We want to bid for the towns and school boards that look after lots of small lawns: school yards, cemeteries, housing greens. They buy by tender and want a robotic mower that works alone inside a boundary wire. Plan on 3,000 a year. It cuts 250 mm wide, and staff set the height anywhere from 25 to 55 mm without reaching underneath. It mows for 3.75 hours on a charge at the 59 W average of the tender's test lawn, at 25 m/min or more, and is recharged within 2 hours. It has to use the docks already in the ground: the mower backs in, and two contacts on the centre line, 87 and 122 mm above the lawn, give 8 A to a 25.9 V pack. In winter it gets charged on a shelf, from a lead.

These lawns are rough. It must climb 40%, and keep every wheel on the ground when one stands 50 mm higher than the rest. It gets hosed down, so IPX5. One person carries it: 18 kg at most, and whatever they grab must take 310 N. Vans and sheds limit it to 700 x 520 x 340 mm. Children will be about, so EN 50636-2-107 applies, and a foot pushing at the side with 50 N must not get to the blades. The towns' own staff should change battery, blades and tyres with ordinary hand tools.

It has to cost us under 700 euros to build, or we lose on price. We have moulding presses, a toolroom, CNC mills and lathes, sheet metal and welding in house, and steady suppliers for castings, extrusions, gears, springs, rubber, foam, circuit boards, harnesses and painting.

---

**1. What the lawn asks**

I plan on 15.8 kg, or 155 N.
- Climbing 40% takes 155 x 0.371 = 58 N. Rolling drag in grass, taken as a tenth of the weight, brings it to about 74 N.
- At 0.5 m/s a collision carries 0.5 x 15.8 x 0.5² = 2 J.
- Energy is 59 W x 3.75 h = 221 Wh, so a 25.9 V pack needs 8.5 Ah. A 7S3P lithium-ion pack of 8.7 Ah covers that only while new.

**2. Keeping four wheels down**

A rigid body on four wheels lifts one of them when another stands 50 mm high. A single front caster would avoid that, but it would press down the grass just ahead of the blades. I split the mower instead. A rear unit carries drives, battery and main board; a front unit carries the cutter on two casters; they roll freely against each other about the centre line. The casters' treads run from 139 mm off the centre line, outside the 125 mm blade radius.

The casters stand 326 mm apart. In a turn both trail to the same side, so their wheels stay about 320 mm apart. The roll is then asin(50/320) = 9°, and the stops are at 10° each way.

The joint is a stainless tube, 20 mm outside and 14 mm inside, in two acetal bushes. The front unit weighs an estimated 6 kg, centred 190 mm ahead of the joint's flange. Doubled for a jerk, that is 22 N m, or 37 MPa on a section modulus of 597 mm³. The bore carries both cables, 6 and 4.5 mm thick, away from mud and grass.

A collar with a set screw keeps the tube in its bushes. If that screw alone held and slipped while the mower hangs from its handle, the front unit would fall. So a retaining ring sits in a groove 0.8 mm behind the collar and stops it. Twice the front unit's weight, 118 N, presses on the groove's 0.5 mm shoulder with 4 MPa.

**3. Two driven wheels**

Four driven wheels would climb better, but two more gearmotors don't fit a 700 euro mower. Each 240 mm rear wheel has a 40 W brushless motor with a 150:1 planetary gearbox: 6000/150 = 40 rpm, or 30 m/min. The climb needs 74/2 x 0.12 = 4.4 N m a wheel; the drive is rated at 6.5 and peaks at 15.

A 6802 ball bearing sits 36.5 mm inboard of the wheel's middle. Half the mower's weight there puts about 9 MPa into the 15 mm shaft. At peak torque each of the three M5 screws between hub and rim carries 15/(3 x 0.014) = 357 N, and a hexagon takes the torque from shaft to hub.

**4. A cutter that moves inside fixed guards**

Raising the whole deck would set the height, but the side guards would rise by the same 30 mm. So only the cutter moves, from 25 to 65 mm, and the skirts stay 33 mm above the lawn. Going down to 20 mm would put the blades 13 mm below the skirts' tips instead of 8. A magnet marks the lowest cut, 1 mm above its switch. The sockets of the guide rods stop the carrier only 2 mm below that cut, so if the drive ran on, the magnet's boss would press on the switch first. The sockets must grow by 1.5 mm to prevent that.

The motor drives the disc directly. A belt would allow a lower hood, but adds a second sealed spindle, and the upright motor fits under 300 mm. It is rated at 0.38 N m at 3,000 rpm. If driving and electronics take 20 W of the average, cutting gets 39 W, or 0.12 N m.

Six fixed steel blades are pegged and clamped between a glass-filled nylon disc and a ring. Each weighs about 5 g and pulls outward with some 50 N. Pivoting blades would yield to stones; fixed ones have no pivots to wear or clog, and take harder knocks.

The carrier slides on two 8 mm rods. A 120 rpm gearmotor turns an M8 screw, which gives 2.5 mm/s and locks itself. At 0.15 N m and a friction of 0.2 it lifts about 83 N, against some 17 N of cutter plus bellows and guides. The nut stands 68 mm off the rods and the guides are 48 mm long, so they would jam at a friction of 48/(2 x 68) = 0.35. They must stay greased.

**5. Knocks, feet and lifting**

- The bumper slides in 20 mm on two springs of 3 N/mm. Force rises from 18 to 138 N, which takes 1.6 of the 2 J; the braked wheels take the rest. A guide strap at each end lets a corner hit push the central slider straight in.
- The skirts' tips stand 81 mm outside the blade circle, and ribs on top of the wings stiffen them.
- Each caster's stem drops 8 mm when the mower is lifted, and a magnet reports it. A steel weight in the nose keeps the stems up on climbs, to an estimated 48%.
- The stop button clears a latch that cuts motor power and brakes blade and wheels without the processor.

**6. Water, dock and cables**

Each unit is a tub closed from above. Foam gaskets are squeezed from 3 to 2 mm, and the lid and cover screws that pass the floors have O-rings. Rubber bellows close the cutter well and the bumper's opening.

Two stainless plates on the tail, each 18 mm high, meet the dock's contacts. A 10 A socket below them takes the winter lead. The leads of the top shell have a loop, so that it can be lifted and laid aside.

**7. Making 3,000 a year**

- **Hidden housings:** PP-GF30, injection moulded. Ribs, posts and screw bosses come with the shot, so walls are drafted and tall posts cored.
- **Outer skins:** ASA for sunlight. Only hood and trim are painted, which saves money.
- **Loaded mouldings:** PA6-GF30 for disc, carrier, slider, handle and charging block.
- **Flat steel:** laser-cut for forks, handle arms and lift plate. Guards (12,000) and blades (18,000) repay a die, and so do the charging plates with their folded tabs.
- **Round pieces:** turned; the joint's bores are reamed in line after moulding.
- **Rubber and foam:** pressed bellows, boots and tyres; die-cut gaskets.
- **Bought:** motors, gearboxes, battery, display, radio, switches, bearings, seals and screws.

**8. Assembly and service**

1. Fit plugs, charging block, handle, boot and bushes to the rear tub, then push in both wheel drives and plug them in.
2. Build the front unit: joint shaft, nose weight, front board, slider, height drive, casters and carrier. Close it, then add wings, disc and bumper.
3. Pass the shaft through the bushes, fit its collar and retaining ring, and thread the cables before their plug housings go on.
4. Fit main board, lid, top shell, flap and hood, then wheels, battery and battery cover.

For service, four screws underneath free the battery. Six release the blade ring. A wheel comes off with its cap and one M6 screw, and eight screws free each tyre.

**9. Check against the brief**

- Cut 250 mm: met, 2 x 125. Height 25 to 55 mm: met, 25 to 65, set by motor.
- Size: met, 635 x 464 x 300 mm of 700 x 520 x 340. Mass: met, 15.8 kg of 18.
- Speed: met, 30 m/min against 25.
- Run time: not shown for a pack in service. At 59 W a new one gives 225/59 = 3.8 h, with little reserve for an ageing pack: a loss of 2% uses it up. The pack needs cells of more than 2.9 Ah.
- Recharge in 2 h: to be tested; 8.7 Ah at 8 A is 65 minutes plus the taper.
- Dock: met, plates centred at 87 and 122 mm. Winter charging: met, 8 A through the 10 A socket.
- Boundary wire: two coils in the nose pick it up; whether the mower keeps inside it is to be tested.
- Climb 40%: torque is enough; grip on wet grass and the lift switches are to be tested.
- One wheel 50 mm high: met, 9 of 10° when driving or turning. If both casters swing inward at once it would take 10.1°, and the drop of a stem makes up the last millimetre.
- IPX5: to be tested.
- 310 N at the handle: to be tested. The grip sees about 25 MPa and the arms 7, but the moulded cheeks that hold them need a pull test. Bumper and hood can be grabbed too, and their fastenings must still be worked out for 310 N.
- 50 N at the skirt: to be tested; I expect about 2 mm of give.
- EN 50636-2-107: missed as long as the guards end above the blades at low cuts; the rest is to be tested.
- Hand tools: met; hexagon keys and a flat screwdriver do for battery, blades and tyres. A caster's tread is changed with its core.
- 700 euros: not costed; pieces, tools and labour must be priced before we bid. Two drives, a passive joint and little paint serve it.

A weak spot I accept: the nose weight is dead mass. Another stays open: the lift nut pushes well off its guides, so these must get longer, or their grease be shown to last between services.

One more could hurt someone and must go. At the lowest cut the blades run 8 mm below the skirts' tips and 19 mm below those of the comb under the nose, so distance alone protects there. The guards must reach below the blades all round. Lower guards catch more on bumps and give more under a foot, so a trial must settle how low they can hang and how stiff they must be.

The model that follows still has the high guards. Please don't release it until they are changed.

design.py (build123d, millimetres) builds the pieces and their assembly, and ends with product, the parts list, where each made piece names the folder of its shop programs. Its other words: bodies: what moves as one, the first standing still; joins: how the copies of a body hold; joints: a tree, each at 0 in the pose drawn; stops: copies that meet at the end of a range; loops: pins that close a linkage; couples: gears, screws, belts and cables; rolls: how it runs on the floor; springs: their two ends; cables: drawn only; order: each copy with the way it comes from, and how far; show: about six seconds of the product at work; along: threaded on before the wire is fixed; bends: pressed aside as the other moves; yearly: how many are made in a year; spec: the ratings, loads, sizes and flows of such a product; drives: what moves each axis; tools: tool points with their payload. Part 1 of 4:

FILE: design.py
"""Articulated robotic lawn mower with a 25 cm cut.

x runs to the rear from the drive axle, z up from the lawn; the mower's left is -y.
The large housings are drawn from that datum, all other pieces round their own origin.
"""
import functools
import math

from build123d import *


# ---- Walls and fastenings
WALL, SKIN, DRAFT = 3, 2.5, 1
PILOT = {2.9: 2.3, 3.5: 2.7, 4.2: 3.3}  # holes for tapping screws
CLEAR = {2.9: 3.3, 3.5: 3.9, 4.2: 4.6, 3: 3.4, 4: 4.5, 5: 5.5, 6: 6.6}
GASKET_T, GASKET_GAP = 3, 2  # foam, squeezed by a third
SEAL_D, SEAL_DEPTH = 7.8, 0.78  # seat of the O-ring 6 x 1 round each screw that passes a sealed wall; it grips the ring, which stays put
GASKET_GRIP = 0.3  # each gasket is stretched over its cover's lip, or pressed into its seat, and goes on with the cover
GROOVE_DEPTH = 1.15  # for a cord of 1.5

# ---- Axes
AXLE_Z, WHEEL_Y = 120, 190
SPINDLE_X, CUT_Z, CUT_RANGE = -168, 45, (25, 65)
SWIVEL_X, SWIVEL_Y, TRAIL, CASTER_R, CASTER_DROP = -332, 163, 20, 47, 8
BUMPER_Z = 138
BUMPER_TRAVEL, BUMPER_ROCK = 20, 3.6  # the bar rocks so far each way at half of the travel
ROLL = 10  # each way
WHEEL_RATIO = 150

# ---- Drive wheels, from their middle plane
TYRE_IN, TYRE_OUT, TYRE_SEAT, TYRE_WALL = 3, 33, 23, 4.5
POCKETS, POCKET_DEPTH = 23, 5
RING_SEAT, RING_T, RING_SCREW_R, RING_SCREWS, RING_TURN = 27, 4, 88, 8, 14
TURRET_TOP, TURRET_BORE, OUTPUT_AF = 20, 40, 13
CAP_HOOKS, HOOK_R, HOOK_T = 3, 19.3, 2
BARREL_R, TYRE_STRETCH = 108, 0.4
WHEEL_HUB_L, WHEEL_PILOT_R, WHEEL_BOLTS = 26, 9, (14, 3, 60)  # radius, count, turn

# ---- Wheel gearmotors and their flanges
FLANGE_Y, FLANGE_T, FLANGE_D, FLANGE_BOLT, FLANGE_NOSE, SPIGOT_D, SPIGOT_L = 147, 4, 72, (15, 26), 15, 44, 6
GEAR_D, GEAR_L, GEAR_BOLT_R, MOTOR_L = 42, 61, 17.5, 48
MOTOR_PLUG, MOTOR_SOCKET = (16, 14, 8), (14, -41)  # the plug's size; the socket's floor from the axis, and its place along the motor

# ---- Hood: half net of crease lines, rows from nose to tail, columns from the middle outward
HOOD_NET = [
    [(-415, 0, 70), (-414, 40, 70), (-412, 72, 70), (-409, 94, 70), (-407, 104, 70), (-399, 158, 70), (-385, 201, 70), (-380, 210, 70), (-376, 219, 70), (-374, 228, 70)],
    [(-408, 0, 194), (-407, 40, 194), (-405, 70, 194), (-402, 92, 194), (-400, 102, 190), (-392, 155, 190), (-377, 197, 189), (-368, 206, 172), (-361, 214, 115), (-356, 220, 70)],
    [(-366, 0, 206), (-362, 42, 207), (-348, 72, 211), (-352, 95, 213), (-352, 105, 206), (-348, 158, 207), (-340, 197, 205), (-336, 207, 184), (-326, 217, 115), (-322, 221, 70)],
    [(-312, 0, 257), (-306, 45, 254), (-308, 81, 224), (-306, 100, 224), (-306, 110, 216), (-302, 158, 216), (-298, 193, 211), (-290, 208, 190), (-252, 231, 118), (-238, 236, 70)],
    [(-268, 0, 278), (-266, 47, 275), (-272, 87, 232), (-274, 103, 230), (-276, 113, 222), (-280, 152, 222), (-280, 166, 219), (-238, 207, 136), (-232, 227, 118), (-224, 232, 70)],
    [(-205, 0, 296), (-205, 48, 292), (-205, 96, 247), (-205, 109, 244), (-205, 119, 236), (-205, 150, 233), (-205, 165, 227), (-192, 207, 134), (-188, 223, 120), (-186, 228, 70)],
    [(-135, 0, 302), (-135, 48, 299), (-140, 103, 256), (-142, 116, 254), (-143, 125, 248), (-148, 151, 246), (-152, 167, 240), (-160, 207, 134), (-160, 222, 123), (-160, 227, 70)],
    [(-74, 0, 297), (-77, 48, 294), (-87, 108, 264), (-91, 121, 262), (-94, 131, 255), (-104, 152, 253), (-114, 169, 247), (-138, 206, 135), (-141, 221, 126), (-143, 227, 70)],
    [(-62, 0, 70), (-65, 48, 70), (-74, 108, 70), (-78, 122, 70), (-81, 133, 70), (-90, 155, 70), (-100, 174, 70), (-122, 208, 70), (-128, 222, 70), (-130, 232, 70)],
]
HOOD_ALONG = [(0, 0.92), (0.25, 0.8), (0.15, 0.15), (0.4, 0.4), (0.2, 0.2), (0.5, 0.5), (0.5, 0.85), (0.05, 1)]
HOOD_ACROSS = [(0.6, 0.6), (0.2, 0.85), (0.65, 0.65), (0.5, 0.5), (0.12, 0.6), (0.6, 0.6), (0.14, 0.9), (0.5, 0.5), (0.2, 1)]
HOOD_ARCH = [(-100, 228, 8), (-88, 228, 8), (-76, 206, 8)]  # in the rear wall, for the tyre that rises when the two units roll
HOOD_EDGE = [(-440, 182, 0), (-358, 166, 5), (-340, 99, 10), (-238, 97, 0), (-234, 102, 0), (-136, 107, 0), (-122, 196, 8), *HOOD_ARCH, (-40, 214, 0), (-40, 0, 0), (-440, 0, 0)]
HOOD_SCREW, HOOD_SEAT = (-320, 171), 205
HOOD_PEG, DIMPLE_X = (-150, 28), -137
VENTS, VENT_PITCH, VENT_W, VENT_TOP, VENT_FOOT = 6, 10.4, 3.4, (-243, 216), (-232, 160)

# ---- Deck and its cover
DECK_RIM, DECK_FLOOR, NOSE_FLOOR, DECK_NOSE, DECK_TAIL = 156, 108, 78, -386, -57
DECK_HALF = [(DECK_NOSE, 52, 60), (-374, 130, 80), (-364, 186, 10), (-284, 186, 16), (-284, 82, 10), (-80, 82, 16), (DECK_TAIL, 46, 8)]
NOSE_HALF = [(-360, 66, 12), (-306, 68, 12), (-288, 57, 12), (-254, 52, 10)]
GUSSET_Y, GUSSET_TOE, GUSSET_KNEE, GUSSET_LOW, GUSSET_TOP = 38.5, -136, -104, 118, DECK_RIM - 6  # the toe passes under the front board's cable
DECK_SCREWS = [(-304, 148), (-368, 54), (-360, 112), (SPINDLE_X, 68)]
WING_SCREWS, WING_SEAT = [(-298, 171.5), (-296, 128), (-295, 78), (-82, 58)], 1
EAR_SCREW = (-392.5, 52)
COMB_TEETH, COMB_PITCH, COMB_TIP, COMB_ARCH = 6, 35, 44, 74
COMB_RIBS = [(-383.5, 26), (-382.5, 9.5), (-378, 20)]  # the pair behind each tooth, from the middle outward: x of the front, depth at the root
WELL_D, WELL_ROOF, WELL_COLLAR = 102, 135, 80
TOWER_HALF, TOWER_TOP = [(-257, 30, 12), (-240, 44, 20), (-195, 61, 30), (-140, 61, 20), (-99, 24, 14)], 266
COVER_Z, DOME_TOP, SWIVEL_TOP, SWIVEL_BORE = DECK_RIM + GASKET_GAP, 188, 160, 14
HALL_REACH, HALL_PEG = 18, 7  # from a Hall switch's screw to its element, which lies 6.5 from its magnet's middle at rest, and back to the peg that clocks it
LIFT_SENSOR, BUMP_SENSOR = (SWIVEL_X, SWIVEL_Y - HALL_REACH, 176), (-368.5, -35, 147)
COIL = (-362, 84)  # 86 outside the blades' circle
FRONT_SOCKETS, FRONT_SOCKET_Y = {"coil": 17, "power": 6, "inner": -6.5, "outer": -16.5}, 40  # a row on each side of the board
FRONT_BOARD, FRONT_BOARD_SIZE, FRONT_BOARD_HOLES = (-331, 0, 97), (44, 112), [(-16, 50), (-16, -50), (16, 50), (16, -50)]
WEIGHT_HALF, WEIGHT_WINDOW = [(-352, 45, 4), (-310, 45, 3), (-310, 60, 4), (-290, 49, 10), (-262, 45, 4)], (-305.5, -281, -32, 32, 3)
WEIGHT_Z, WEIGHT_T, WEIGHT_SCREW, WEIGHT_HOLE = NOSE_FLOOR + WALL, 12, (-300, 42.5), 10

# ---- Wings
WING_Z, BOWL_R, BOWL_TOP, BOWL_EDGE = DECK_FLOOR - WALL, 150, 149, 84.5
WING_PLAN = [(-304, 70, 3), (-304, 136, 3), (-295, 143, 4), (-295, 158, 4), (-304, 165, 3), (-304, 182, 4), (-283, 183, 4), (-282, 192, 6), (-274, 200, 4), (-274, 215, 4), (-141.5, 215, 0), (-141.5, 204, 4), (-134, 162, 20), (-100, 139, 60), (-70, 116, 20),
             (-70, 50, 5), (-90, 50, 5), (-90, BOWL_EDGE, 0), (-282, BOWL_EDGE, 0), (-282, 70, 3)]
SKIRT_Y, SKIRT_TEETH, SKIRT_TIP, SKIRT_ARCH = 212, (-243, -207, -172), 33, 66
WING_LIP = 8
WING_RIBS, WING_RIB_TOP, WING_RIB_END = (-279.5, *SKIRT_TEETH, -144), 134, 118

# ---- Bumper
BAR_PLAN = [(-474, 0, 700), (-434, 184, 9), (-405, 193, 5), (-443, 0, 720), (-405, -193, 5), (-434, -184, 9)]
CHIN_PLAN = [(-465, 0, 660), (-428, 170, 0), (-410, 170, 0), (-446, 0, 660), (-410, -170, 0), (-428, -170, 0)]
BAR_BOTTOM, BAR_SEAM, BAR_TOP, CHIN_BOTTOM = 114, 117, 164, 78
BAR_SCREW, STRAP_Z, STRAP_H, STRAP_Y, STRAP_L = (-420, 168), 135, 29, 191, 66
STRAP_HEAD, STRAP_TRAVEL, STRAP_EYE = (3.5, 9), 24, 8
STOP_SCREW = (-372, 8)
SLIDER_W, SLIDER_H, SLIDER_NOSE, BAR_PIVOT, SLIDER_NECK, SLIDER_TAIL, SPRING_WALL, SPRING_Y = 56, 14, -454.2, -441, -427, -347, -303, 17
BUMP_MAGNET = (BUMP_SENSOR[0], BUMP_SENSOR[1] + HALL_REACH)
# 3 N/mm each: the pair gives 18 N at rest, 42 N where the switch lets go and 138 N pushed in, and takes 1.6 of the mower's 2 J; the braked wheels take the rest
FREE, SPRING_D, SPRING_WIRE, SPRING_COILS, SPRING_PIN = 47, 14, 1.6, 10, 10
BELLOWS_L, BELLOWS_W, BELLOWS_H = 40, 88, 44
BEAD_X, BEAD_GAP, BEAD_T, BEAD_H = DECK_NOSE - BELLOWS_L + 1, 2, 1.2, 2  # two beads round the slider's neck hold the bellows' end wall between them
BUMPER_COLLAR, COLLAR_FACE = (64, 22), DECK_NOSE - 14  # it guides the slider and stops it

# ---- Casters, from the wheel's axle
FORK_T, FORK_IN, FORK_R, BRIDGE_Z, BRIDGE_L, RIVET_X = 3, 34.6, 3, 51, 36, 19.5
GUARD_T, GUARD_H, GUARD_R, GUARD_BEND_R = 2, 8, 17, 2
GUARD_FRONT, GUARD_REAR = (31, 35, 18), (66, 45, 17)  # straight length, angle, length of the tip
CORE_R, CORE_HALF_W, TREAD_HALF_W, CAP_D, AXLE_D = 36, 33, 24, 21, 8
STEM_PROFILE = [(0, 0), (4.6, 0), (4.95, 0.35), (4.95, 3), (9, 3), (9, 9), (5.97, 9), (5.97, 71), (4.5, 71), (4.5, 72.3), (5.97, 72.3), (5.97, 75.5), (5.47, 76), (3.05, 76), (3.05, 73), (0, 73)]

# ---- Cutter, from the cutting plane
CUT_R, DISC_R, DISC_RISE, BLADES, BLADE_W, BLADE_T, BLADE_ROOT, BLADE_SCREW_R, BLADE_PEG_R, BEVEL = 125, 107, 13, 6, 18, 1, 82, 88, 100, 25
HUB_Z, HUB_BOLT_R, HUB_SET_Z, HUB_TURN = DISC_RISE + WALL, 14, 12, 20
CARRIER_Z, CARRIER_H, CARRIER_D, ROD_Y, MOTOR_BOLT_R, MOTOR_SEAL = CUT_Z + 36, 135, 68, 45, 21, 53
COOLER_BOSS, COOLER_R, COOLER_ROOT, COOLER_FINS, COOLER_PITCH, COOLER_FIN, COOLER_PEG, COOLER_KEY = 24.5, 33, 28, 3, 4, 1.5, 30.5, 7
GUIDE_TOP, GUIDE_L = CARRIER_H + 11, 48  # greased; the nut pushes 1.4 guide lengths off the rods
ROD_Z, ROD_L = WELL_ROOF + WALL, 124

# ---- Height drive
LIFT_X, LIFT_Z, LIFT_POST_Y, LIFT_PITCH, LIFT_MOTOR_BOLT = -236, 165, 24, 1.25, 8.5
LIFT_MOTOR_L, LIFT_PLATE_T, THRUST_T = 66, 3, 1
HOME_MAGNET = (LIFT_X + HALL_REACH - SPINDLE_X, LIFT_POST_Y, CARRIER_H - 21)  # just over its switch at the lowest cut
LIFT_SCREW_Z, LIFT_SCREW_L, LIFT_THREAD, LIFT_SET_Z = LIFT_Z + LIFT_PLATE_T + THRUST_T, 88.5, (17.5, 81.5), 5.5

# ---- Articulation
BUSH_FRONT, BUSH_REAR, BUSH_L, BUSH_D, BUSH_FLANGE, END_PLAY = -47, 67, 33, 25, 4, 0.2
PLATE_T, PLATE_BOLT, STOP_ARM, STOP_PIN_D, SHAFT_D, SHAFT_BORE, SHAFT_L, COLLAR_L = 4, (29, 14), 42.5, 10, 20, 14, 150, 14
JOURNAL_D = SHAFT_D - 0.04  # 20 f8
PLATE_X = BUSH_FRONT - BUSH_FLANGE - END_PLAY - PLATE_T
CLIP_X, CLIP_D, CLIP_T = BUSH_REAR + BUSH_FLANGE + END_PLAY + COLLAR_L + 0.8, 19, 1.2  # it backs up the collar, and leaves it room to be set
CLIP_Z = CLIP_X - PLATE_X + 5  # along the shaft
CLIP_GROOVE = [(JOURNAL_D / 2, CLIP_Z), (CLIP_D / 2, CLIP_Z), (CLIP_D / 2, CLIP_Z + CLIP_T + 0.1), (JOURNAL_D / 2, CLIP_Z + CLIP_T + 0.1)]
TUNNEL, BOOT_L, JOINT_SEAL = (-20, 39, 23.5, 146), 55, 32

# ---- Tub, lid and battery
TUB_RIM, TUB_FLOOR, TUB_SIDE, TUB_TAIL, PAD_X = 160, 84, 142, 146, 147
TUB_HALF = [(-48, 40, 30), (-64, 100, 30), (-64, TUB_SIDE, 12), (117, TUB_SIDE, 6), (TUB_TAIL, 76, 8)]
TUB_SCREWS = [(-50, 128), (-44, 70), (92, 128), (127, 88)]
FINS, FIN_Y, FIN_PITCH, FIN_FOOT, LEDGE_Z, FIN_TIPS = 7, 80, 9.8, 88, 140, (154.5, 132)
PACK, PACK_X, PACK_Z = (60, 204, 53), 83, 47.4  # three bundles of seven 18650 cells, 55.2 x 50.3 x 65.2 each, with strips and case
PACK_HUMP, HUMP_H = (58, 108, -70, -28, 4), 16  # for protection board, fuse and socket
PAD_T, PAD_GAP = 1.5, 1  # foam under the pack
PACK_SCREWS = [(44.5, 58), (121.5, 62)]
TUB_DIMPLES = [(8, 92, 38), (-30, 40, TUB_FLOOR), (55, 118, TUB_FLOOR), (109, 118, TUB_FLOOR), (78, 131, TUB_FLOOR)]
LID_Z, LID_TOP, PACK_PLUG = TUB_RIM + GASKET_GAP, 192, (96, -46)
LID_SOCKET, LID_VENT = (60, 80, LID_TOP + 8), (90, -10, LID_TOP + 5)  # on turrets, clear of the water that runs over the lid
MAIN_BOARD, MAIN_BOARD_SIZE = (28, 0, 158), (124, 176)
MAIN_BOARD_HOLES = [(-56, 81), (-56, -81), (56, 81), (56, -81), (-18, 0), (38, 45), (38, -45)]
REAR_SOCKETS, WHEEL_SOCKET_X = {"battery": -30, "cutter": -9, "front": 10, "charger": 30}, 10  # along the board's edges
TOP_SOCKETS = {"top shell": (-14, 66), "radio": (-24, 64)}  # on the main board
RADIO, RADIO_EAR = (28, -52, 173), 34  # under the lid's roof

# ---- Top shell and what it carries
SHELL_NET = [
    [(-54.5, 0, 120), (-54.5, 48, 120), (-72.5, 100, 120), (-72, 146, 120), (-73, 152, 120)],
    [(-49, 0, 252), (-49, 48, 252), (-65, 100, 251), (-65, 144, 250), (-60, 148, 120)],
    [(15, 0, 263), (15, 48, 263), (13, 100, 262), (10, 144, 261), (10, 148, 120)],
    [(98, 0, 240), (97, 48, 240), (92, 100, 239), (84, 145, 238), (84, 148, 120)],
    [(170, 0, 171), (168, 48, 173), (154, 100, 178), (132, 146, 182), (130, 148, 120)],
    [(172, 0, 120), (170, 48, 120), (156, 100, 120), (135, 147, 120), (135, 151, 120)],
]
SHELL_ALONG = [(0, 0.9), (0.18, 0.4), (0.5, 0.5), (0.5, 0.94), (0.08, 1)]
SHELL_ACROSS = [(0.5, 0.5), (0.5, 0.5), (0.5, 0.78), (0.07, 1)]
SHELL_EDGE = [(-90, 160, 0), (44, 160, 10), (60, 143.5, 10), (190, 143.5, 0), (190, 100, 0), (-90, 100, 0)]
SHELL_SCREWS = [(2, 46, 240), (127, 40, 196)]  # x, y, seat
DISPLAY_POCKET, DISPLAY, DISPLAY_TILT = (30, 112, 57), (71, 0, 232), 22
BUTTON_D, BUTTON_TOP, BUTTON_TRAVEL, SWITCH_Z, RAIN_SENSOR = 40, 269, 3, 245, (-33, 0, 256)
MAIN_SWITCH, MAIN_TRAVEL = (-18, -46, 254), 1.5  # under the flap
FLAP_HINGE, FLAP_RISE, FLAP_HALF_W, FLAP_OPEN, HINGE_LUG = (-38, 257.5), 6.5, 66, 101, (44, 52)
FLAP_LIP = [(-60, 150, 0), (146, 150, 0), (146, 196, 0), (110, 242, 0), (110, 300, 0), (-60, 300, 0)]  # seen from the side; it bevels the flap's free end
FLAP_MAGNET = (124.5, 0, 208)  # the face of the shell's magnet
FLAP_PLAN = [(-41.5, 30, 0), (-41.5, FLAP_HALF_W, 0), (132, FLAP_HALF_W, 14), (134, 42, 10), (141, 34, 6), (141, -34, 6), (134, -42, 10), (132, -FLAP_HALF_W, 14), (-41.5, -FLAP_HALF_W, 0), (-41.5, -30, 0), (27, -28, 24), (27, 28, 24)]
TRIM_PLAN = [(-44, 67.5, 2), (-44, 78, 2), (148, 78, 24), (148, -78, 24), (-44, -78, 2), (-44, -67.5, 2), (133.5, -67.5, 15), (135.5, -43, 10), (142.5, -35, 7), (142.5, 35, 7), (135.5, 43, 10), (133.5, 67.5, 15)]
TRIM_PEGS, TRIM_T = [(15, 73), (102, 73), (142, 53)], 2.2
MUDGUARD, MUDGUARD_R, MUDGUARD_W, MUDGUARD_LEAN, MUDGUARD_STRIP, MUDGUARD_SCREW_R = (-3, 147, 123), 135, 75, 33, 26, 120
HANDLE_X, HANDLE_Y, HANDLE_Z, HANDLE_PIVOT, HANDLE_SWING = 159, 63, 143.6, 129, 90
ARM_W, ARM_T, ARM_TAIL, CHEEK_Y, CHEEK_X = 10, 4, 12, (46.5, 74), 167
HANDLE_SEAM = 52
HANDLE_PULL = 20  # drawn up so far and swung out, the grip is 36 clear of the charging block
ARM_TANG, ARM_PIN, SLOT_W, SLOT_WALL = 22, 13, ARM_T + 0.8, 2.2
BLOCK_Z, BLOCK_L, BLOCK_SIZE, BLOCK_SCREW, SOCKET_Z = 104.5, 30, (66, 92), (17, 32), 62.5
CONTACT, CONTACT_PITCH, CONTACT_TAB = (18, 74, 0.8), 35, (6.3, 11)
TAIL_GROMMET_Z, TAIL_LEAD = BLOCK_Z + 8, (2, 1.5)

SIDES = (-1, 1)
CUT = Mode.SUBTRACT


# ---- Shapes that many pieces share

def mirrored(half):
    return half + [(x, -y, *rest) for x, y, *rest in reversed(half)]


def oblong(x0, x1, y0, y1, r=0):
    return [(x0, y0, r), (x1, y0, r), (x1, y1, r), (x0, y1, r)]


def centred(length, width, r=0):
    return oblong(-length / 2, length / 2, -width / 2, width / 2, r)


def polar(r, count, turn=0):
    return [(r * math.cos(a := math.radians(turn + 360 * k / count)), r * math.sin(a)) for k in range(count)]


def outline_edges(corners, grow, z):
    points = [Vector(x, y, z) for x, y, _ in corners]
    hand = math.copysign(1, sum(a.cross(b).Z for a, b in zip(points, points[1:] + points[:1])))
    bends = []
    for k, (p, (_, _, r)) in enumerate(zip(points, corners)):
        u, v = (p - points[k - 1]).normalized(), (points[(k + 1) % len(points)] - p).normalized()
        turn = math.atan2(u.cross(v).Z, u.dot(v))
        p += Vector(u.Y + v.Y, -u.X - v.X) * (hand * grow / (1 + u.dot(v)))
        r = r and max(r + grow * math.copysign(1, turn * hand), 0.4)
        reach = r * math.tan(abs(turn) / 2)
        bends.append((p - u * reach, p + (v - u).normalized() * r * (1 / math.cos(turn / 2) - 1) if r else None, p + v * reach))
    edges = []
    for (a, middle, b), (onward, _, _) in zip(bends, bends[1:] + bends[:1]):
        edges += [Edge.make_three_point_arc(a, middle, b)] if middle else []
        edges.append(Edge.make_line(b, onward))
    return edges


def outline(corners, grow=0.0, z=0.0):
    """A closed wire through corners (x, y, radius), moved outward by grow."""
    return Wire(outline_edges(corners, grow, z))


def drafted(corners, z0, z1, draft=DRAFT, grow=0.0, past=0.0, edge=0.0):
    """A prism with that outline at z0, which leans in toward z1, runs on past z0, and has its edge at z1 rounded."""
    lean, way = math.tan(math.radians(draft)), math.copysign(1, z1 - z0)
    foot, head = outline_edges(corners, grow + past * lean, z0 - way * past), outline_edges(corners, grow - abs(z1 - z0) * lean, z1)
    if draft:
        sides = [Face(Wire.make_polygon([a @ 0, a @ 1, b @ 1, b @ 0])) if a.geom_type == GeomType.LINE else Shell.make_loft([Wire([a]), Wire([b])], ruled=True).face() for a, b in zip(foot, head)]
        solid = Solid(Shell([Face(Wire(foot)), *sides, Face(Wire(head))])).fix()
    else:
        solid = Solid.extrude(Face(Wire(foot)), (0, 0, z1 - z0 + way * past))
    return solid.fillet(edge, [e for e in solid.edges() if abs(e.center().Z - z1) < 1e-4]) if edge > 0 else solid


def across(corners, plane, start, end):
    """A straight prism from an outline drawn on that plane."""
    return Solid.extrude(plane * Face(outline(corners, 0, start)), plane.z_dir * (end - start))


def post(x, y, z0, z1, d, draft=DRAFT):
    """A round boss or pin of diameter d at z1, which widens toward z0."""
    plane, length = Plane((x, y, z0), z_dir=(0, 0, z1 - z0)), abs(z1 - z0)
    return Solid.make_cone(d / 2 + length * math.tan(math.radians(draft)), d / 2, length, plane) if draft else Solid.make_cylinder(d / 2, length, plane)


def pin(start, way, d, length):
    return Solid.make_cylinder(d / 2, length, Plane(start, z_dir=way))


def turned(profile):
    """A solid of revolution about z from corners (r, z) or (r, z, radius)."""
    return Solid.revolve(Plane.XZ * Face(outline([(*c, 0)[:3] for c in profile])), 360, Axis.Z)


def pilot(x, y, mouth, floor, screw):
    """The cored hole of a tapping screw; it narrows from its mouth."""
    return post(x, y, floor, mouth + math.copysign(0.5, mouth - floor), PILOT[screw], -0.6)


def seal_seat():
    """Sunk from z = 0."""
    return post(0, 0, 1, -SEAL_DEPTH, SEAL_D, 0)


def groove(bore):
    """For an O-ring of that bore and a cord of 1.5 between two faces; sunk from z = 0."""
    return turned(oblong(bore / 2 - 0.25, bore / 2 + 1.8, -GROOVE_DEPTH, 1))


def screw_bosses(spots):
    """Adds bosses (x, y, z0, z1, screw, under) with their pilot holes; a tall one is cored out from under, the wall's far face."""
    bosses, holes = [], []
    for x, y, z0, z1, screw, under in spots:
        way, deep = math.copysign(1, z1 - z0), min(abs(z1 - z0), 31 if under is None else 4 * screw + 1)
        bosses.append(post(x, y, z0 - way * 0.5, z1, 2 * screw + 0.6, 0.75))
        holes.append(pilot(x, y, z1, z1 - way * deep, screw))
        if under is not None:
            holes.append(post(x, y, under - way, z1 - way * (deep + 2), 2 * screw - 3.6, 0.75))
    add(bosses)
    add(holes, mode=CUT)


def spans(points, flats):
    """Quadratic spans along a polyline: each leg is straight between its two fractions, and the corners between are rounded."""
    out, last = [], None
    for a, b, (f0, f1) in zip(points, points[1:], flats):
        p, q = a + (b - a) * f0, a + (b - a) * f1
        out += [(last, a, p)] if last is not None else []
        out += [(p, (p + q) / 2, q)] if f1 > f0 else []
        last = q
    return out


def sunk(net, depth):
    """The net moved inward by depth; its border stays level."""
    out = [[] for _ in net]
    for i, row in enumerate(net):
        for j, p in enumerate(row):
            sides = [((net[i + a][j] - p) * a).cross((row[j + b] - p) * b).normalized() for a in SIDES for b in SIDES if 0 <= i + a < len(net) and 0 <= j + b < len(row)]
            way = sum(sides, Vector()).normalized()
            q = p - way * depth / (sum(way.dot(n) for n in sides) / len(sides))
            out[i].append(q if len(sides) == 4 else Vector(q.X, q.Y, p.Z - depth))
    return out


def sculpted(half_net, along, half_across, inset):
    """A smooth solid over a net of crease lines that is mirrored about y = 0."""
    net = sunk([[Vector(x, -y, z) for x, y, z in row[:0:-1]] + [Vector(*p) for p in row] for row in half_net], inset)
    flats = [(1 - b, 1 - a) for a, b in half_across[::-1]] + half_across
    patches = []
    for strip in zip(*(spans(row, flats) for row in net)):
        patches += [Face.make_bezier_surface(poles) for poles in zip(*(spans(line, along) for line in zip(*strip)))]
    skin = Shell(patches)
    base = Face(Wire([e for e in skin.edges() if abs(e.position_at(0.5).Z - net[0][0].Z) < 0.01]))
    return Solid(Shell([*skin.faces(), base])).fix()


def height(body, x, y):
    return max(p.Z for p, _ in body.find_intersection_points(Axis((x, y, 0), (0, 0, 1))))


def facing(x, y, z, way):
    """The place of a copy whose z axis points that way."""
    return Plane((x, y, z), x_dir=(0, 0, 1) if way[2] == 0 else (1, 0, 0), z_dir=way).location


UP, DOWN, REAR, FORE = (0, 0, 1), (0, 0, -1), (1, 0, 0), (-1, 0, 0)
SIDE_VIEW = Plane.XZ  # its normal points to -y


# ---- Front unit

@functools.cache
def hood_body(inset=0.0):
    return sculpted(HOOD_NET, HOOD_ALONG, HOOD_ACROSS, inset)


def hood_vents(side):
    (x0, z0), (x1, z1) = VENT_TOP, VENT_FOOT
    slots = [[(x0 + k * VENT_PITCH + s * VENT_W / 2, z0 + 0.8 * k, 1.2) for s in SIDES] + [(x1 + k * VENT_PITCH - s * VENT_W / 2, z1 - 1.2 * k, 1.2) for s in SIDES] for k in range(VENTS)]
    return [across(slot, SIDE_VIEW, -side * 155, -side * 300) for slot in slots]


def make_hood():
    x, y = HOOD_SCREW
    with BuildPart() as hood:
        add(hood_body())
        add(hood_body(SKIN), mode=CUT)
        add(across(HOOD_EDGE, SIDE_VIEW, -300, 300), mode=CUT)
        add([post(x, s * y, HOOD_SEAT + 9, HOOD_SEAT - SKIN, 15, 12) & hood_body(SKIN / 2) for s in SIDES])
        add([post(HOOD_PEG[0], s * HOOD_PEG[1], 298, TOWER_TOP, 8, 0.5) for s in SIDES])  # pegs in the cover's sockets
        hollows = [post(x, s * y, HOOD_SEAT + 14, HOOD_SEAT, 10.5, 15) for s in SIDES] + [post(x, s * y, HOOD_SEAT - 5, HOOD_SEAT + 1, CLEAR[4.2], 0) for s in SIDES]
        hollows += [post(HOOD_PEG[0], s * HOOD_PEG[1], TOWER_TOP - 1, 296, 4.2, 0.5) for s in SIDES]
        hollows += [post(DIMPLE_X, 0, 303, height(hood_body(), DIMPLE_X, 0) - 1.1, 14, 55)]
        add(hollows + hood_vents(1) + hood_vents(-1), mode=CUT)
    return hood.part


@functools.cache
def deck_body(inset=0.0):
    tail = [(-95, -40, 8), (DECK_TAIL, -40, 0), (DECK_TAIL, 40, 0), (-95, 40, 8)]
    with BuildPart() as body:
        add(drafted(mirrored(DECK_HALF), DECK_RIM, DECK_FLOOR + inset, grow=-inset, past=inset, edge=4 - inset))
        add(drafted(mirrored(NOSE_HALF), DECK_FLOOR + 5, NOSE_FLOOR + inset, 2, -inset, edge=6 - inset))
        add(drafted(oblong(-349, -313, -116, 116, 8), DECK_FLOOR + 5, 99 + inset, 2, -inset, edge=4 - inset))
        add(drafted(tail, DECK_RIM, 92 + inset, grow=-inset))
        add(drafted(oblong(LIFT_X - 26, LIFT_X + 26, -18, 18, 6), DECK_FLOOR + 5, LIFT_Z - LIFT_MOTOR_L - 5 + inset, 2, -inset))  # sump of the height motor
        add(post(SPINDLE_X, 0, 90, WELL_ROOF + inset, WELL_D + 2 * inset), mode=CUT)
    return body.part


def deck_front_cores():
    """The bumper slider's window, and the holes for its pins."""
    cores = [across(oblong(-SLIDER_W / 2 - 0.3, SLIDER_W / 2 + 0.3, BUMPER_Z - SLIDER_H / 2 - 0.3, BUMPER_Z + SLIDER_H / 2 + 0.3), Plane.YZ, -440, DECK_NOSE + 5)]
    return cores + [pin((DECK_NOSE, s * SPRING_Y, BUMPER_Z), REAR, SPRING_PIN + 0.6, SPRING_WALL + 6 - DECK_NOSE) for s in SIDES]


def deck_rear_cores():
    y, z = PLATE_BOLT
    return [pin((DECK_TAIL + 5, 0, AXLE_Z), FORE, SHAFT_D + 8, 11)] + [pin((DECK_TAIL + 5, a * y, AXLE_Z + b * z), FORE, CLEAR[5], 11) for a in SIDES for b in SIDES]


def arches(teeth, tip, top, width):
    """The lower edge of a comb: corners from the first tooth's flank to the last one's."""
    corners = []
    for a, b in zip(teeth, teeth[1:]):
        corners += [(a + width / 2, tip, 1), (a + width / 2 + 1, top, (b - a - width) / 2 - 2), (b - width / 2 - 1, top, (b - a - width) / 2 - 2), (b - width / 2, tip, 1)]
    return corners


def comb_ribs(y, front, depth):
    """They make a channel of the tooth at y."""
    side = across([(front + 0.5, COMB_TIP, 0), (front + 7.5, COMB_TIP, 0), (front + depth, DECK_FLOOR + 1, 0), (front + 0.5, DECK_FLOOR + 1, 0)], SIDE_VIEW, -y - 9, -y + 9)
    return [drafted(oblong(front, front + 30, y + s * 2.9 - 1.5, y + s * 2.9 + 1.5), DECK_FLOOR + 1, COMB_TIP, 0.5) & side for s in SIDES]


def strap_guide(side):
    """A channel for the strap's head: its lips stop the head on the way out, its back wall on the way in."""
    lips, back, wall = BAR_SCREW[0] + STRAP_L - 0.2, BAR_SCREW[0] + STRAP_L + STRAP_HEAD[0] + STRAP_TRAVEL, STRAP_Y + STRAP_HEAD[1] / 2 + 0.5
    outer = [(-372, wall, 0), (lips - 3.6, wall, 0), (lips - 3.6, STRAP_Y + 2.3, 0), (lips, STRAP_Y + 2.3, 0), (lips, wall, 0), (back, wall, 0), (back, 184, 0), (back + 3.4, 184, 0), (back + 3.4, wall + 3.4, 2), (-372, wall + 3.4, 0)]
    return [drafted([(x, side * y, r) for x, y, r in plan], DECK_RIM, 116, 0.5) for plan in (outer, oblong(lips - 3.6, lips, 183.5, STRAP_Y - 2.3))]


def tail_gusset(side):
    root, wall, y = DECK_FLOOR + WALL - 1, DECK_TAIL - 2, side * GUSSET_Y
    slope = [(GUSSET_TOE, root, 0), (wall, root, 0), (wall, GUSSET_TOP, 0), (wall - 6, GUSSET_TOP, 0), (GUSSET_KNEE, GUSSET_LOW, 30), (GUSSET_TOE, GUSSET_LOW, 0)]
    return drafted(oblong(GUSSET_TOE - 1, DECK_TAIL, y - 1.5, y + 1.5), root, DECK_RIM, 0.5) & across(slope, SIDE_VIEW, -y - 3, -y + 3) & deck_body(1)


def switch_peg(place, foot, length):
    """A rib behind the post at that place, with the peg that clocks what is screwed to it."""
    rib = drafted(oblong(-HALL_PEG - 2, -2.5, -1.5, 1.5), 0, foot - 1 - place.position.Z, -0.5)
    return [place * rib, place * post(-HALL_PEG, 0, -1, length, 2.8, 0)]


def make_deck():
    floor, nose = DECK_FLOOR + WALL, NOSE_FLOOR + WALL
    teeth = [(k - (COMB_TEETH - 1) / 2) * COMB_PITCH for k in range(COMB_TEETH)]
    comb = [(teeth[0] - 6, floor - 1, 0), (teeth[0] - 4, COMB_TIP, 1), *arches(teeth, COMB_TIP, COMB_ARCH, 8), (teeth[-1] + 4, COMB_TIP, 1), (teeth[-1] + 6, floor - 1, 0)]
    with BuildPart() as deck:
        add(deck_body())
        add(deck_body(WALL), mode=CUT)
        # finger comb under the nose, and the guides of the bumper's straps
        add(drafted(mirrored(DECK_HALF), floor - 1, COMB_TIP - 1, 0.5, -3).cut(drafted(mirrored(DECK_HALF), floor, COMB_TIP - 2, -0.5, -6.4)) & across(comb, Plane.YZ, -400, -360))
        add([rib for s in SIDES for y, sizes in zip(teeth[COMB_TEETH // 2:], COMB_RIBS) for rib in comb_ribs(s * y, *sizes)])
        add(strap_guide(1) + strap_guide(-1))
        # ears for the cover's front screws
        add([drafted(oblong(x - 4.5, DECK_NOSE + 2, y - 4.5, y + 4.5, 3), DECK_RIM, DECK_RIM - WALL, 0) for x, y in mirrored([EAR_SCREW])])
        # bumper: bellows collar and spring wall
        add(Plane.YZ.shift_origin((0, 0, BUMPER_Z)) * drafted(centred(*BUMPER_COLLAR, 4), DECK_NOSE + 2, COLLAR_FACE, 0.5))
        add(drafted(oblong(SPRING_WALL - 0.5, SPRING_WALL + 3.2, -30, 30), nose - 1, BUMPER_Z + 10, 0.5))
        add([drafted(oblong(SPRING_WALL + 1, SPRING_WALL + 20, s * 27 - 1.6, s * 27 + 1.6), nose - 1, BUMPER_Z + 6, 0.5) for s in SIDES])
        # flat pad for the joint's flange, and the gussets that tie its wall to the floor and the cutter well
        add(across(oblong(-36, 36, AXLE_Z - 23, AXLE_Z + 23, 4), Plane.YZ, DECK_TAIL - 2, PLATE_X))
        add([tail_gusset(s) for s in SIDES])
        # cutter well: bellows collar and sockets of the guide rods
        add(post(SPINDLE_X, 0, WELL_ROOF + 1, WELL_ROOF - 8, WELL_COLLAR, 0.5))
        add([post(SPINDLE_X, s * ROD_Y, ROD_Z - 1, ROD_Z + 19, 13.5) for s in SIDES])  # they stop the carrier 2 below the lowest cut, but the home magnet's boss meets its switch 1 below
        # caster tubes and coil sockets
        add([post(SWIVEL_X, s * SWIVEL_Y, floor - 1, SWIVEL_TOP, 19.5, 0.5) for s in SIDES] + [post(COIL[0], s * COIL[1], floor - 1, floor + 12, 16.5) for s in SIDES])
        add([post(x, y, floor - 1, BUMPER_Z - SLIDER_H / 2 - 0.5, 8.6, 0.75) for x, y in mirrored([STOP_SCREW])])
        for s in SIDES:  # ribs tie each tube to three walls
            ribs = [oblong(-370, -282, s * SWIVEL_Y - 1.3, s * SWIVEL_Y + 1.3), oblong(SWIVEL_X - 1.3, SWIVEL_X + 1.3, s * SWIVEL_Y, s * 188)]
            add([drafted(rib, floor - 1, DECK_RIM - 7, 0.5) & deck_body(1) for rib in ribs])
        holes = [post(SPINDLE_X, 0, WELL_ROOF - 9, ROD_Z + 1, 74, 0.5), facing(PLATE_X, 0, AXLE_Z, REAR) * groove(JOINT_SEAL)]
        for s in SIDES:
            holes += [post(SPINDLE_X, s * ROD_Y, ROD_Z, ROD_Z + 20, 7.94, 0), Pos(COIL[0], s * COIL[1], floor) * turned([(0, 0), (5.1, 0), (5.2, 9), (6.2, 9), (6.2, 13), (0, 13)])]
            holes += [post(SWIVEL_X, s * SWIVEL_Y, DECK_FLOOR - 1, SWIVEL_TOP + 1, SWIVEL_BORE, 0)]
            holes += [hole for x, y in DECK_SCREWS + WING_SCREWS for hole in (post(x, s * y, DECK_FLOOR - 1, floor + 1, CLEAR[4.2], 0), Pos(x, s * y, floor) * seal_seat())]
        holes += [post(x, y, DECK_FLOOR - 1, BUMPER_Z, PILOT[4.2], 0) for x, y in mirrored([STOP_SCREW])] + [post(x, y, DECK_RIM - 4, DECK_RIM + 1, CLEAR[3.5], 0) for x, y in mirrored([EAR_SCREW])]
        add(holes + deck_front_cores() + deck_rear_cores(), mode=CUT)
        # posts of the height drive, the sensors, the board and the nose weight
        posts = [(*p, 3.5, DECK_FLOOR) for p in mirrored([(LIFT_X, LIFT_POST_Y, floor, LIFT_Z), (*LIFT_SENSOR[:2], floor, LIFT_SENSOR[2])])]
        posts += [(FRONT_BOARD[0] + x, y, nose, FRONT_BOARD[2], 2.9, None) for x, y in FRONT_BOARD_HOLES]
        posts += mirrored([(*WEIGHT_SCREW, nose - 1, WEIGHT_Z + WEIGHT_T - 1, 4.2, None)])
        add([part for place in HALL_SWITCHES[:3] for part in switch_peg(place, floor, 3)] + [part for s in SIDES for part in switch_peg(Pos(LIFT_X, s * LIFT_POST_Y, LIFT_Z), floor, LIFT_PLATE_T + 3)])
        screw_bosses(posts + [(*BUMP_SENSOR[:2], floor, BUMP_SENSOR[2], 3.5, DECK_FLOOR)])
    return deck.part


def cover_domes(inset=0.0):
    domes = [drafted(mirrored(TOWER_HALF), COVER_Z + 1, TOWER_TOP - inset, 1.5, -inset, 2 * inset, 6 - inset)]
    return domes + [drafted(oblong(SWIVEL_X - 19, SWIVEL_X + 21, s * 124, s * 182, 12), COVER_Z + 1, DOME_TOP - inset, 1.5, -inset, 2 * inset, 4 - inset) for s in SIDES]


def make_deck_cover():
    plan, ceiling, tip = mirrored(DECK_HALF), TOWER_TOP - SKIN, LIFT_SCREW_Z + LIFT_SCREW_L + 0.3
    with BuildPart() as cover:
        add(drafted(plan, COVER_Z, COVER_Z + SKIN, 2, 2))
        add(cover_domes())
        add(cover_domes(SKIN), mode=CUT)
        add(drafted(plan, COVER_Z, DECK_RIM - 4, 2, -3.5).cut(drafted(plan, COVER_Z, DECK_RIM - 5, -2, -5.6, 1)))  # locating lip
        add([post(LIFT_X, 0, ceiling + 1, tip - 6.5, 11.5)] + [post(SPINDLE_X, s * ROD_Y, ceiling + 1, ceiling - 14, 12.6) for s in SIDES])
        add([post(HOOD_PEG[0], s * HOOD_PEG[1], TOWER_TOP - 1, TOWER_TOP + 10, 16.5) for s in SIDES])
        holes = [post(LIFT_X, 0, tip - 8, tip, 6.3), post(LIFT_X, 0, TOWER_TOP + 1, tip + SKIN, 6.3)]  # plain bearing of the lift screw, cored from above
        for x, y in mirrored([EAR_SCREW]):
            add([drafted(oblong(x - 5, DECK_NOSE + 2, y - 5, y + 5, 3), COVER_Z, COVER_Z + SKIN, 0), post(x, y, COVER_Z + 1, DECK_RIM, 7.4), post(x, y, COVER_Z + 1, DECK_RIM + 13, 7.4)])
            holes.append(pilot(x, y, DECK_RIM, DECK_RIM + 11, 3.5))
        for s in SIDES:
            holes += [post(SPINDLE_X, s * ROD_Y, ceiling - 15, ROD_Z + ROD_L + 0.3, 8.1, 0), post(HOOD_PEG[0], s * HOOD_PEG[1], TOWER_TOP + 11, TOWER_TOP, 11.6, 0.5)]
        add(holes, mode=CUT)
        posts = [(*HOOD_SCREW, DOME_TOP, HOOD_SEAT - SKIN, 4.2, None)] + [(x, y, COVER_Z, DECK_FLOOR + WALL, 4.2, COVER_Z + SKIN) for x, y in DECK_SCREWS + WING_SCREWS]
        screw_bosses(mirrored(posts))
    return cover.part


def frame_gasket(plan, outer, inner, thickness=GASKET_T):
    with BuildPart() as gasket:
        with BuildSketch():
            add(Face(outline(plan, outer), [outline(plan, inner)]))
        extrude(amount=thickness)
    return gasket.part


def make_deck_gasket():
    return frame_gasket(mirrored(DECK_HALF), 1.6, -3.5 - GASKET_GRIP)


def make_nose_weight():
    """It keeps the nose down on the casters' stems uphill, so that the lift switches stay on; its window clears the spring wall."""
    with BuildPart() as weight:
        with BuildSketch():
            add(Face(outline(mirrored(WEIGHT_HALF)), [outline(oblong(*WEIGHT_WINDOW))]))
        extrude(amount=WEIGHT_T, dir=UP)
        with Locations(mirrored([WEIGHT_SCREW])):
            Hole(WEIGHT_HOLE / 2)
    return weight.part


def bowl_body(inset=0.0):
    dome = Pos(SPINDLE_X, 0) * turned([(0, WING_Z + 1 - inset), (BOWL_R - inset, WING_Z + 1 - inset), (BOWL_R - 9 - inset, BOWL_TOP - inset, 9 - inset), (0, BOWL_TOP - inset)])
    return dome & drafted(oblong(-281, -80, 0, 200), WING_Z, BOWL_TOP + 1, 3, -inset, 5)


def bowl_side():
    """What lies outboard of the deck's flank."""
    return across([(BOWL_EDGE, 0, 0), (300, 0, 0), (300, 200, 0), (BOWL_EDGE + 2, 200, 0), (BOWL_EDGE, DECK_FLOOR, 0)], Plane.YZ, -400, 0)


def wing_holes():
    """Drain and air holes: (x, y, diameter)."""
    holes = []
    for row, r in enumerate((96, 107, 118, 129)):
        spots = [(SPINDLE_X + x, y, 6.6) for x, y in polar(r, 62, 90 + 180 / 62 * row)]
        holes += [(x, y, d) for x, y, d in spots if y > BOWL_EDGE + 7 and -270 < x < -91]
    for row, (first, count) in enumerate(((-271, 3), (-267, 6), (-263, 8), (-258, 10), (-254, 11))):
        holes += [(first + 10 * k, 160 + 9.5 * row, round(7 - 0.25 * k, 1)) for k in range(count)]
    return holes


def wing_pins():
    """The holes of the flat part end under the ribs."""
    return [post(x, y, WING_Z - 1, DECK_FLOOR if y > BOWL_R else BOWL_TOP + 1, d, 0) for x, y, d in wing_holes()]


def wing_ribs():
    """On top, under the hood: from the bowl out to a wall over the skirt."""
    side = across([(BOWL_EDGE + 4, DECK_FLOOR - 1, 0), (SKIRT_Y + 1, DECK_FLOOR - 1, 0), (SKIRT_Y + 1, WING_RIB_END, 0), (SKIRT_Y - 20, WING_RIB_TOP, 0), (BOWL_EDGE + 4, WING_RIB_TOP, 0)], Plane.YZ, -300, -100)
    ribs = [drafted(oblong(x - 1.4, x + 1.4, BOWL_EDGE, SKIRT_Y + 2), DECK_FLOOR - 1, WING_RIB_TOP + 1, 0.5) & side for x in WING_RIBS[1:]]
    front = [(WING_RIBS[0] + dx, y, 0) for dx, y in ((-1.4, BOWL_EDGE), (-1.4, 190), (6.6, 200), (6.6, SKIRT_Y + 2), (9.4, SKIRT_Y + 2), (9.4, 199), (1.4, 189), (1.4, BOWL_EDGE))]
    wall = drafted(oblong(WING_RIBS[0] + 8, WING_RIBS[-1], SKIRT_Y - 1.4, SKIRT_Y + 1.4), DECK_FLOOR - 1, WING_RIB_END, 0.5)
    return [*ribs, drafted(front, DECK_FLOOR - 1, WING_RIB_TOP + 1, 0.5) & side, wall]


@functools.cache
def make_right_wing():
    skirt = [(-273, WING_Z + 1, 0), (-272, 62, 3), (SKIRT_TEETH[0] - 6, 62, 4), (SKIRT_TEETH[0] - 4.5, SKIRT_TIP, 1), *arches([*SKIRT_TEETH, -146], SKIRT_TIP, SKIRT_ARCH, 9), (-140.5, SKIRT_TIP, 0), (-141.5, WING_Z, 0), (-141.5, WING_Z + 1, 0)]
    with BuildPart() as wing:
        add(drafted(WING_PLAN, WING_Z, DECK_FLOOR, 0))
        add(bowl_body() & bowl_side())
        add(wing_ribs())
        lip = drafted(WING_PLAN, WING_Z + 1, WING_Z - WING_LIP, 1, -0.3).cut(drafted(WING_PLAN, WING_Z + 1, WING_Z - WING_LIP - 1, -1, -2.9, 1))
        add(lip & drafted(oblong(-143, -60, 100, SKIRT_Y - 8), 0, WING_Z + 2, 0))  # edge of the wheel's arch
        add(bowl_body(WALL) & bowl_side(), mode=CUT)
        add(drafted(oblong(-280, -130, SKIRT_Y - 2, SKIRT_Y + 2), WING_Z + 1, SKIRT_TIP - 1, 0.5) & across(skirt, SIDE_VIEW, -230, -200))
        gusset = across([(SKIRT_Y - 6, SKIRT_TIP, 0), (SKIRT_Y + 5, SKIRT_TIP, 0), (SKIRT_Y + 5, WING_Z + 1, 0), (SKIRT_Y - 11, WING_Z + 1, 0)], Plane.YZ, -300, -100)
        add([drafted(oblong(x - 1.8, x + 1.8, SKIRT_Y - 12, SKIRT_Y + 2.9), WING_Z + 1, SKIRT_TIP, 0.5) & gusset for x in SKIRT_TEETH])
        add(drafted(oblong(-273, -269.8, SKIRT_Y - 9, SKIRT_Y), WING_Z + 1, 65, 0.5))
        add(drafted(oblong(-139.5, -121, SKIRT_Y - 5, SKIRT_Y + 6, 2), SKIRT_TIP + 4, SKIRT_TIP, 0))  # toe that shields the wheel
        add(drafted(oblong(-145, -137, SKIRT_Y - 1.2, SKIRT_Y + 1.2), SKIRT_TIP + 4, SKIRT_TIP, 0))
        add(wing_pins() + [post(x, y, WING_Z - 1, z, d, 0) for x, y in WING_SCREWS for z, d in ((DECK_FLOOR + 1, CLEAR[4.2]), (WING_Z + WING_SEAT, 9))], mode=CUT)
    return wing.part


def make_left_wing():
    with BuildPart() as wing:
        add(make_right_wing())
        mirror(about=Plane.XZ, mode=Mode.REPLACE)
    return wing.part


@functools.cache
def bar_body(inset=0.0):
    return drafted(BAR_PLAN, BAR_SEAM, BAR_TOP - inset, 1, -inset, inset, 3.6 - inset)


def bar_notches():
    """Ways for the slider and the straps through the bar's back wall."""
    top = STRAP_Z + STRAP_H / 2 + 0.5
    return [drafted(oblong(-434, -420, -32, 32), BAR_SEAM - 1, BUMPER_Z + SLIDER_H / 2 + BEAD_H + 0.6)] + [drafted(oblong(-416, -400, s * 161, s * 186), BAR_SEAM - 1, top) for s in SIDES]

PIVOT_FOOT = BUMPER_Z - SLIDER_H / 2 - 0.2


def make_bumper_bar():
    with BuildPart() as bar:
        add(bar_body())
        add(bar_body(SKIN), mode=CUT)
        add(bar_notches(), mode=CUT)
        add([drafted(oblong(-462, -415, y - 0.9, y + 0.9), BAR_TOP - 1, BAR_TOP - 22, 0.5) & bar_body(1) for y in (-125, -85, -45, 45, 85, 125)])  # ribs
        cross = (oblong(-462, -425, -1, 1), oblong(BAR_PIVOT - 1, BAR_PIVOT + 1, -45, 45))  # it stays the pivot, and rests on the slider
        add([drafted(plan, BAR_TOP - 1, BUMPER_Z + SLIDER_H / 2 + 0.2, 0.5) & bar_body(1) for plan in cross])
        screw_bosses([(BAR_PIVOT, 0, BAR_TOP - SKIN, PIVOT_FOOT, 4.2, None), *mirrored([(*BAR_SCREW, BAR_TOP - SKIN, STRAP_Z + 1.7, 4.2, None)])])
    return bar.part


def chin_body(inset=0.0):
    ends = mirrored([(BAR_SEAM + 2, 154 - inset, 0), (CHIN_BOTTOM + inset, 128 - inset, 14 - inset)])
    return drafted(CHIN_PLAN, BAR_BOTTOM + 1, CHIN_BOTTOM - 1, 2, -inset, 2 * inset) & across([(y, z, r) for z, y, r in ends], Plane.YZ, -480, -400)


def make_bumper_base():
    x, y = BAR_SCREW
    with BuildPart() as base:
        add(drafted(BAR_PLAN, BAR_SEAM, BAR_BOTTOM, 2))
        add(chin_body())
        add([post(x, s * y, BAR_SEAM - 1, STRAP_Z - 1.7, 13) for s in SIDES] + [post(x, s * y, STRAP_Z - 2, STRAP_Z + 1.7, STRAP_EYE - 0.4, 0) for s in SIDES])  # the straps swing on these
        add([chin_body(SKIN)] + [post(x, s * y, BAR_BOTTOM - 1, STRAP_Z - 4.5, 9) for s in SIDES] + [post(x, s * y, BAR_SEAM, STRAP_Z + 2, CLEAR[4.2], 0) for s in SIDES], mode=CUT)
        lip = drafted(BAR_PLAN, BAR_SEAM - 1, BAR_SEAM + 4, 2, -2.8).cut(drafted(BAR_PLAN, BAR_SEAM - 1, BAR_SEAM + 5, -2, -4.8, 1))
        add(lip & drafted([(-480, 0, 0), (-450, 150, 0), (-433, 150, 0), (-463, 0, 660), (-433, -150, 0), (-450, -150, 0)], BAR_BOTTOM, BAR_TOP, 0))  # locating lip
    return base.part


def make_bumper_strap():
    """From its eye; one piece serves both ends, turned over. When one end of the bar is hit, the bar turns about the other end's strap, and pushes the slider straight in."""
    y, (length, width) = STRAP_Y - BAR_SCREW[1], STRAP_HEAD
    head = [(STRAP_L, y - 1.5, 0), (STRAP_L, y - width / 2, 0), (STRAP_L + length, y - width / 2, 0.8), (STRAP_L + length, y + width / 2, 0.8), (STRAP_L, y + width / 2, 0), (STRAP_L, y + 1.5, 0)]
    blade = [(0, 10.5, 0), (16, 10.5, 4), (29, y - 1.5, 4), *head, (28, y + 1.5, 7), (15, 13.5, 7), (0, 13.5, 0)]
    with BuildPart() as strap:
        add([drafted(blade, 0, s * STRAP_H / 2, 0.5) for s in SIDES])
        add(drafted([(-6.6, -6.6, 6.4), (4, -6.6, 6), (32, y, 0), (28.5, y, 0), (15.5, 12, 0), (0.5, 12, 0), (-6.6, 4, 3)], -1.5, 1.5, 0))
        Hole(STRAP_EYE / 2)
    return strap.part


def make_bumper_slider():
    """Along the mower's x, with z = 0 at its middle plane."""
    half, shoulder, r, reach = SLIDER_W / 2, COLLAR_FACE - BUMPER_TRAVEL, SPRING_PIN / 2, SPRING_WALL + 6 - SLIDER_TAIL
    stop = STOP_SCREW[0] + 2.1
    with BuildPart() as slider:
        with BuildSketch():  # its nose bears on the bar's front wall
            add(Face(outline(mirrored([(SLIDER_NOSE, 4, 3), (-446, 13, 4), (SLIDER_NECK + 1, half - 4, 0), (SLIDER_NECK + 2, half - 2, 0), (SLIDER_TAIL - 1, half - 2, 0)]))))
        extrude(amount=1.5, both=True)
        for s in SIDES:
            top = s * SLIDER_H / 2
            add(drafted(oblong(SLIDER_NECK, SLIDER_TAIL, -half, half), 0, top, 0.5).cut(drafted(oblong(BEAD_X + 2, SLIDER_TAIL - 3, -half + 3, half - 3), s * 1.5, s * SLIDER_H, -0.5)))
            add([Pos(BEAD_X + way * (BEAD_GAP + BEAD_T) / 2, 0) * drafted(centred(BEAD_T, SLIDER_W + 2 * BEAD_H), 0, top + s * BEAD_H, 0.5) for way in SIDES])
            add([post(BAR_PIVOT, 0, 0, top, 15.6), drafted(oblong(stop - 0.3, stop + 3, 1 - half, half - 1), 0, top, 0.5)])
            for y in SIDES:
                add([drafted(oblong(BAR_PIVOT + 3, SLIDER_NECK + 1, y * 4, y * 6.8), 0, top, 0.5), drafted(oblong(shoulder - 3.5, shoulder, y * (half - 2), y * (half + 3)), 0, top + s * 3, 0.5)])
            round_pin = facing(SLIDER_TAIL - 1, s * SPRING_Y, 0, REAR) * turned([(0, 0), (r, 0), (r, reach - 1), (r - 1, reach), (0, reach)])
            ribs = [drafted(oblong(SLIDER_TAIL - 2, SLIDER_TAIL + reach, s * SPRING_Y - w, s * SPRING_Y + w), 0, way * h, 0.5) for w, h in ((r + 1, 1.2), (1.2, r + 1)) for way in SIDES]
            add([round_pin & rib for rib in ribs])  # the spring's pin is a cross
        add(post(*BUMP_MAGNET, 0, SLIDER_H / 2, 9))
        slots = [drafted(oblong(stop - BUMPER_TRAVEL - 5, stop, y - 2.5, y + 2.5), -8, 8, 0) for _, y in mirrored([STOP_SCREW])]
        add(slots + [post(BAR_PIVOT, 0, -8, 8, 9.7, 0), post(*BUMP_MAGNET, SLIDER_H / 2 - 3, 8, 6.1, 0)], mode=CUT)
    return slider.part


def bumper_bellows_body(inner=False):
    """Along z from the deck's wall; the cuff grips the deck's collar, the end wall the slider between its beads."""
    wall, fold = 2.2 * inner, (BELLOWS_L - 9) / 6
    rows = [(0, -7), *((7 + k * fold + s * 0.5 * (0 < k < 6), -7 * (1 - k % 2)) for k in range(7) for s in SIDES[:1 + (0 < k < 6)]), (BELLOWS_L, -7)]
    wires = [outline(centred(BELLOWS_H, BELLOWS_W, 13), grow - wall, z) for z, grow in (rows[1:-1] if inner else rows)]
    body = Solid.make_loft(wires, ruled=True)
    if inner:
        return body.fuse(drafted(centred(*BUMPER_COLLAR[::-1], 4), -20, 7.5, 0, -0.3), drafted(centred(SLIDER_H, SLIDER_W), BELLOWS_L - 3, BELLOWS_L + 1, 0, -0.3))
    return body.fuse(drafted(centred(BELLOWS_H - 9, BELLOWS_W + 4, 4), 0, 3, 0))  # flange at the root


def make_bumper_bellows():
    with BuildPart() as bellows:
        add(bumper_bellows_body())
        add(bumper_bellows_body(True), mode=CUT)
    return bellows.part


def make_bumper_spring():
    with BuildPart() as spring:
        with BuildSketch():
            Circle(SPRING_D / 2)
            Circle(SPRING_D / 2 - SPRING_WIRE, mode=CUT)
        extrude(amount=SPRING_WALL - SLIDER_TAIL)
    return spring.part


# ---- Casters

def fork_leg():
    """The side of a fork, in x and z from the axle, up to where the bend begins."""
    top, x0, x1 = BRIDGE_Z - FORK_R, TRAIL - BRIDGE_L / 2, TRAIL + BRIDGE_L / 2
    with BuildSketch() as leg:
        add(Face(outline([(x0, top, 0), (x0, top - 2, 0), (x0 + 8, 33, 12), (-13, 8, 0), (11, -10, 0), (x1, 27, 34), (x1, top, 0)])))
        Circle(GUARD_R)
        SlotCenterToCenter(2 * RIVET_X, 13)
        Circle(AXLE_D / 2 + 0.1, mode=CUT)
        with Locations((RIVET_X, 0), (-RIVET_X, 0)):
            Circle(1.55, mode=CUT)
    return leg.sketch


def make_caster_fork():
    top, out = BRIDGE_Z - FORK_R, FORK_IN + FORK_T
    arch = [(-out, top - 1, 0), (-out, BRIDGE_Z + FORK_T, FORK_R + FORK_T), (out, BRIDGE_Z + FORK_T, FORK_R + FORK_T), (out, top - 1, 0), (FORK_IN, top - 1, 0), (FORK_IN, BRIDGE_Z, FORK_R), (-FORK_IN, BRIDGE_Z, FORK_R), (-FORK_IN, top - 1, 0)]
    with BuildPart() as fork:
        add(across(arch, Plane.YZ, TRAIL - BRIDGE_L / 2, TRAIL + BRIDGE_L / 2))
        with BuildSketch(SIDE_VIEW.offset(FORK_IN), SIDE_VIEW.offset(-out)):
            add(fork_leg())
        extrude(amount=FORK_T)
        add(post(TRAIL, 0, BRIDGE_Z - 1, BRIDGE_Z + FORK_T + 1, 10, 0), mode=CUT)
    return fork.part


def make_caster_guard():
    """It lies on z = 0; its tips bend down, toward the wheel."""
    with BuildPart() as guard:
        with BuildSketch():
            add(Face(outline(oblong(-GUARD_FRONT[0], GUARD_REAR[0], -GUARD_H / 2, GUARD_H / 2))))
            Circle(GUARD_R)
            SlotCenterToCenter(2 * RIVET_X, 11)
            Circle(CAP_D / 2 + 0.2, mode=CUT)
            with Locations((RIVET_X, 0), (-RIVET_X, 0)):
                Circle(1.55, mode=CUT)
        extrude(amount=GUARD_T)
        for s, (straight, angle, tip) in zip(SIDES, (GUARD_FRONT, GUARD_REAR)):
            end, bend = guard.faces().sort_by(Axis.X)[0 if s < 0 else -1], Axis((s * straight, 0, -GUARD_BEND_R), (0, s, 0))
            revolve(end, bend, angle)
            extrude(end.rotate(bend, angle), amount=tip)
    return guard.part


def make_caster_stem():
    with BuildPart() as stem:
        add(turned(STEM_PROFILE))
    return stem.part


AXLE_L, AXLE_TAP, AXLE_DRILL = 2 * (FORK_IN + FORK_T) - 0.6, 13, 16  # it ends short, so that its screw clamps fork, washers, inner rings and spacer
AXLE_PROFILE = [(0, -AXLE_L), (3.5, -AXLE_L), (3.98, 0.5 - AXLE_L), (3.98, 0), (CAP_D / 2, 0), (CAP_D / 2, 1.5), (0, 1.5)]


def make_caster_axle():
    """z = 0 is the underside of its head."""
    with BuildPart() as axle:
        add(turned(AXLE_PROFILE))
        add([post(0, 0, -AXLE_L, AXLE_TAP - AXLE_L, 5, 0), post(0, 0, -AXLE_L, AXLE_DRILL - AXLE_L, 4.2, 0)], mode=CUT)
    return axle.part


BEARING_IN, BEARING_SEAT = CORE_HALF_W - 7, 21.94  # bearings 608


def make_caster_spacer():
    with BuildPart() as spacer:
        Cylinder(5.5, 2 * BEARING_IN)
        Hole(AXLE_D / 2 + 0.1)
    return spacer.part


SEAT_PROFILE = [(11.3, CORE_HALF_W), (BEARING_SEAT / 2, CORE_HALF_W - 0.5), (BEARING_SEAT / 2, BEARING_IN), (10, BEARING_IN)]
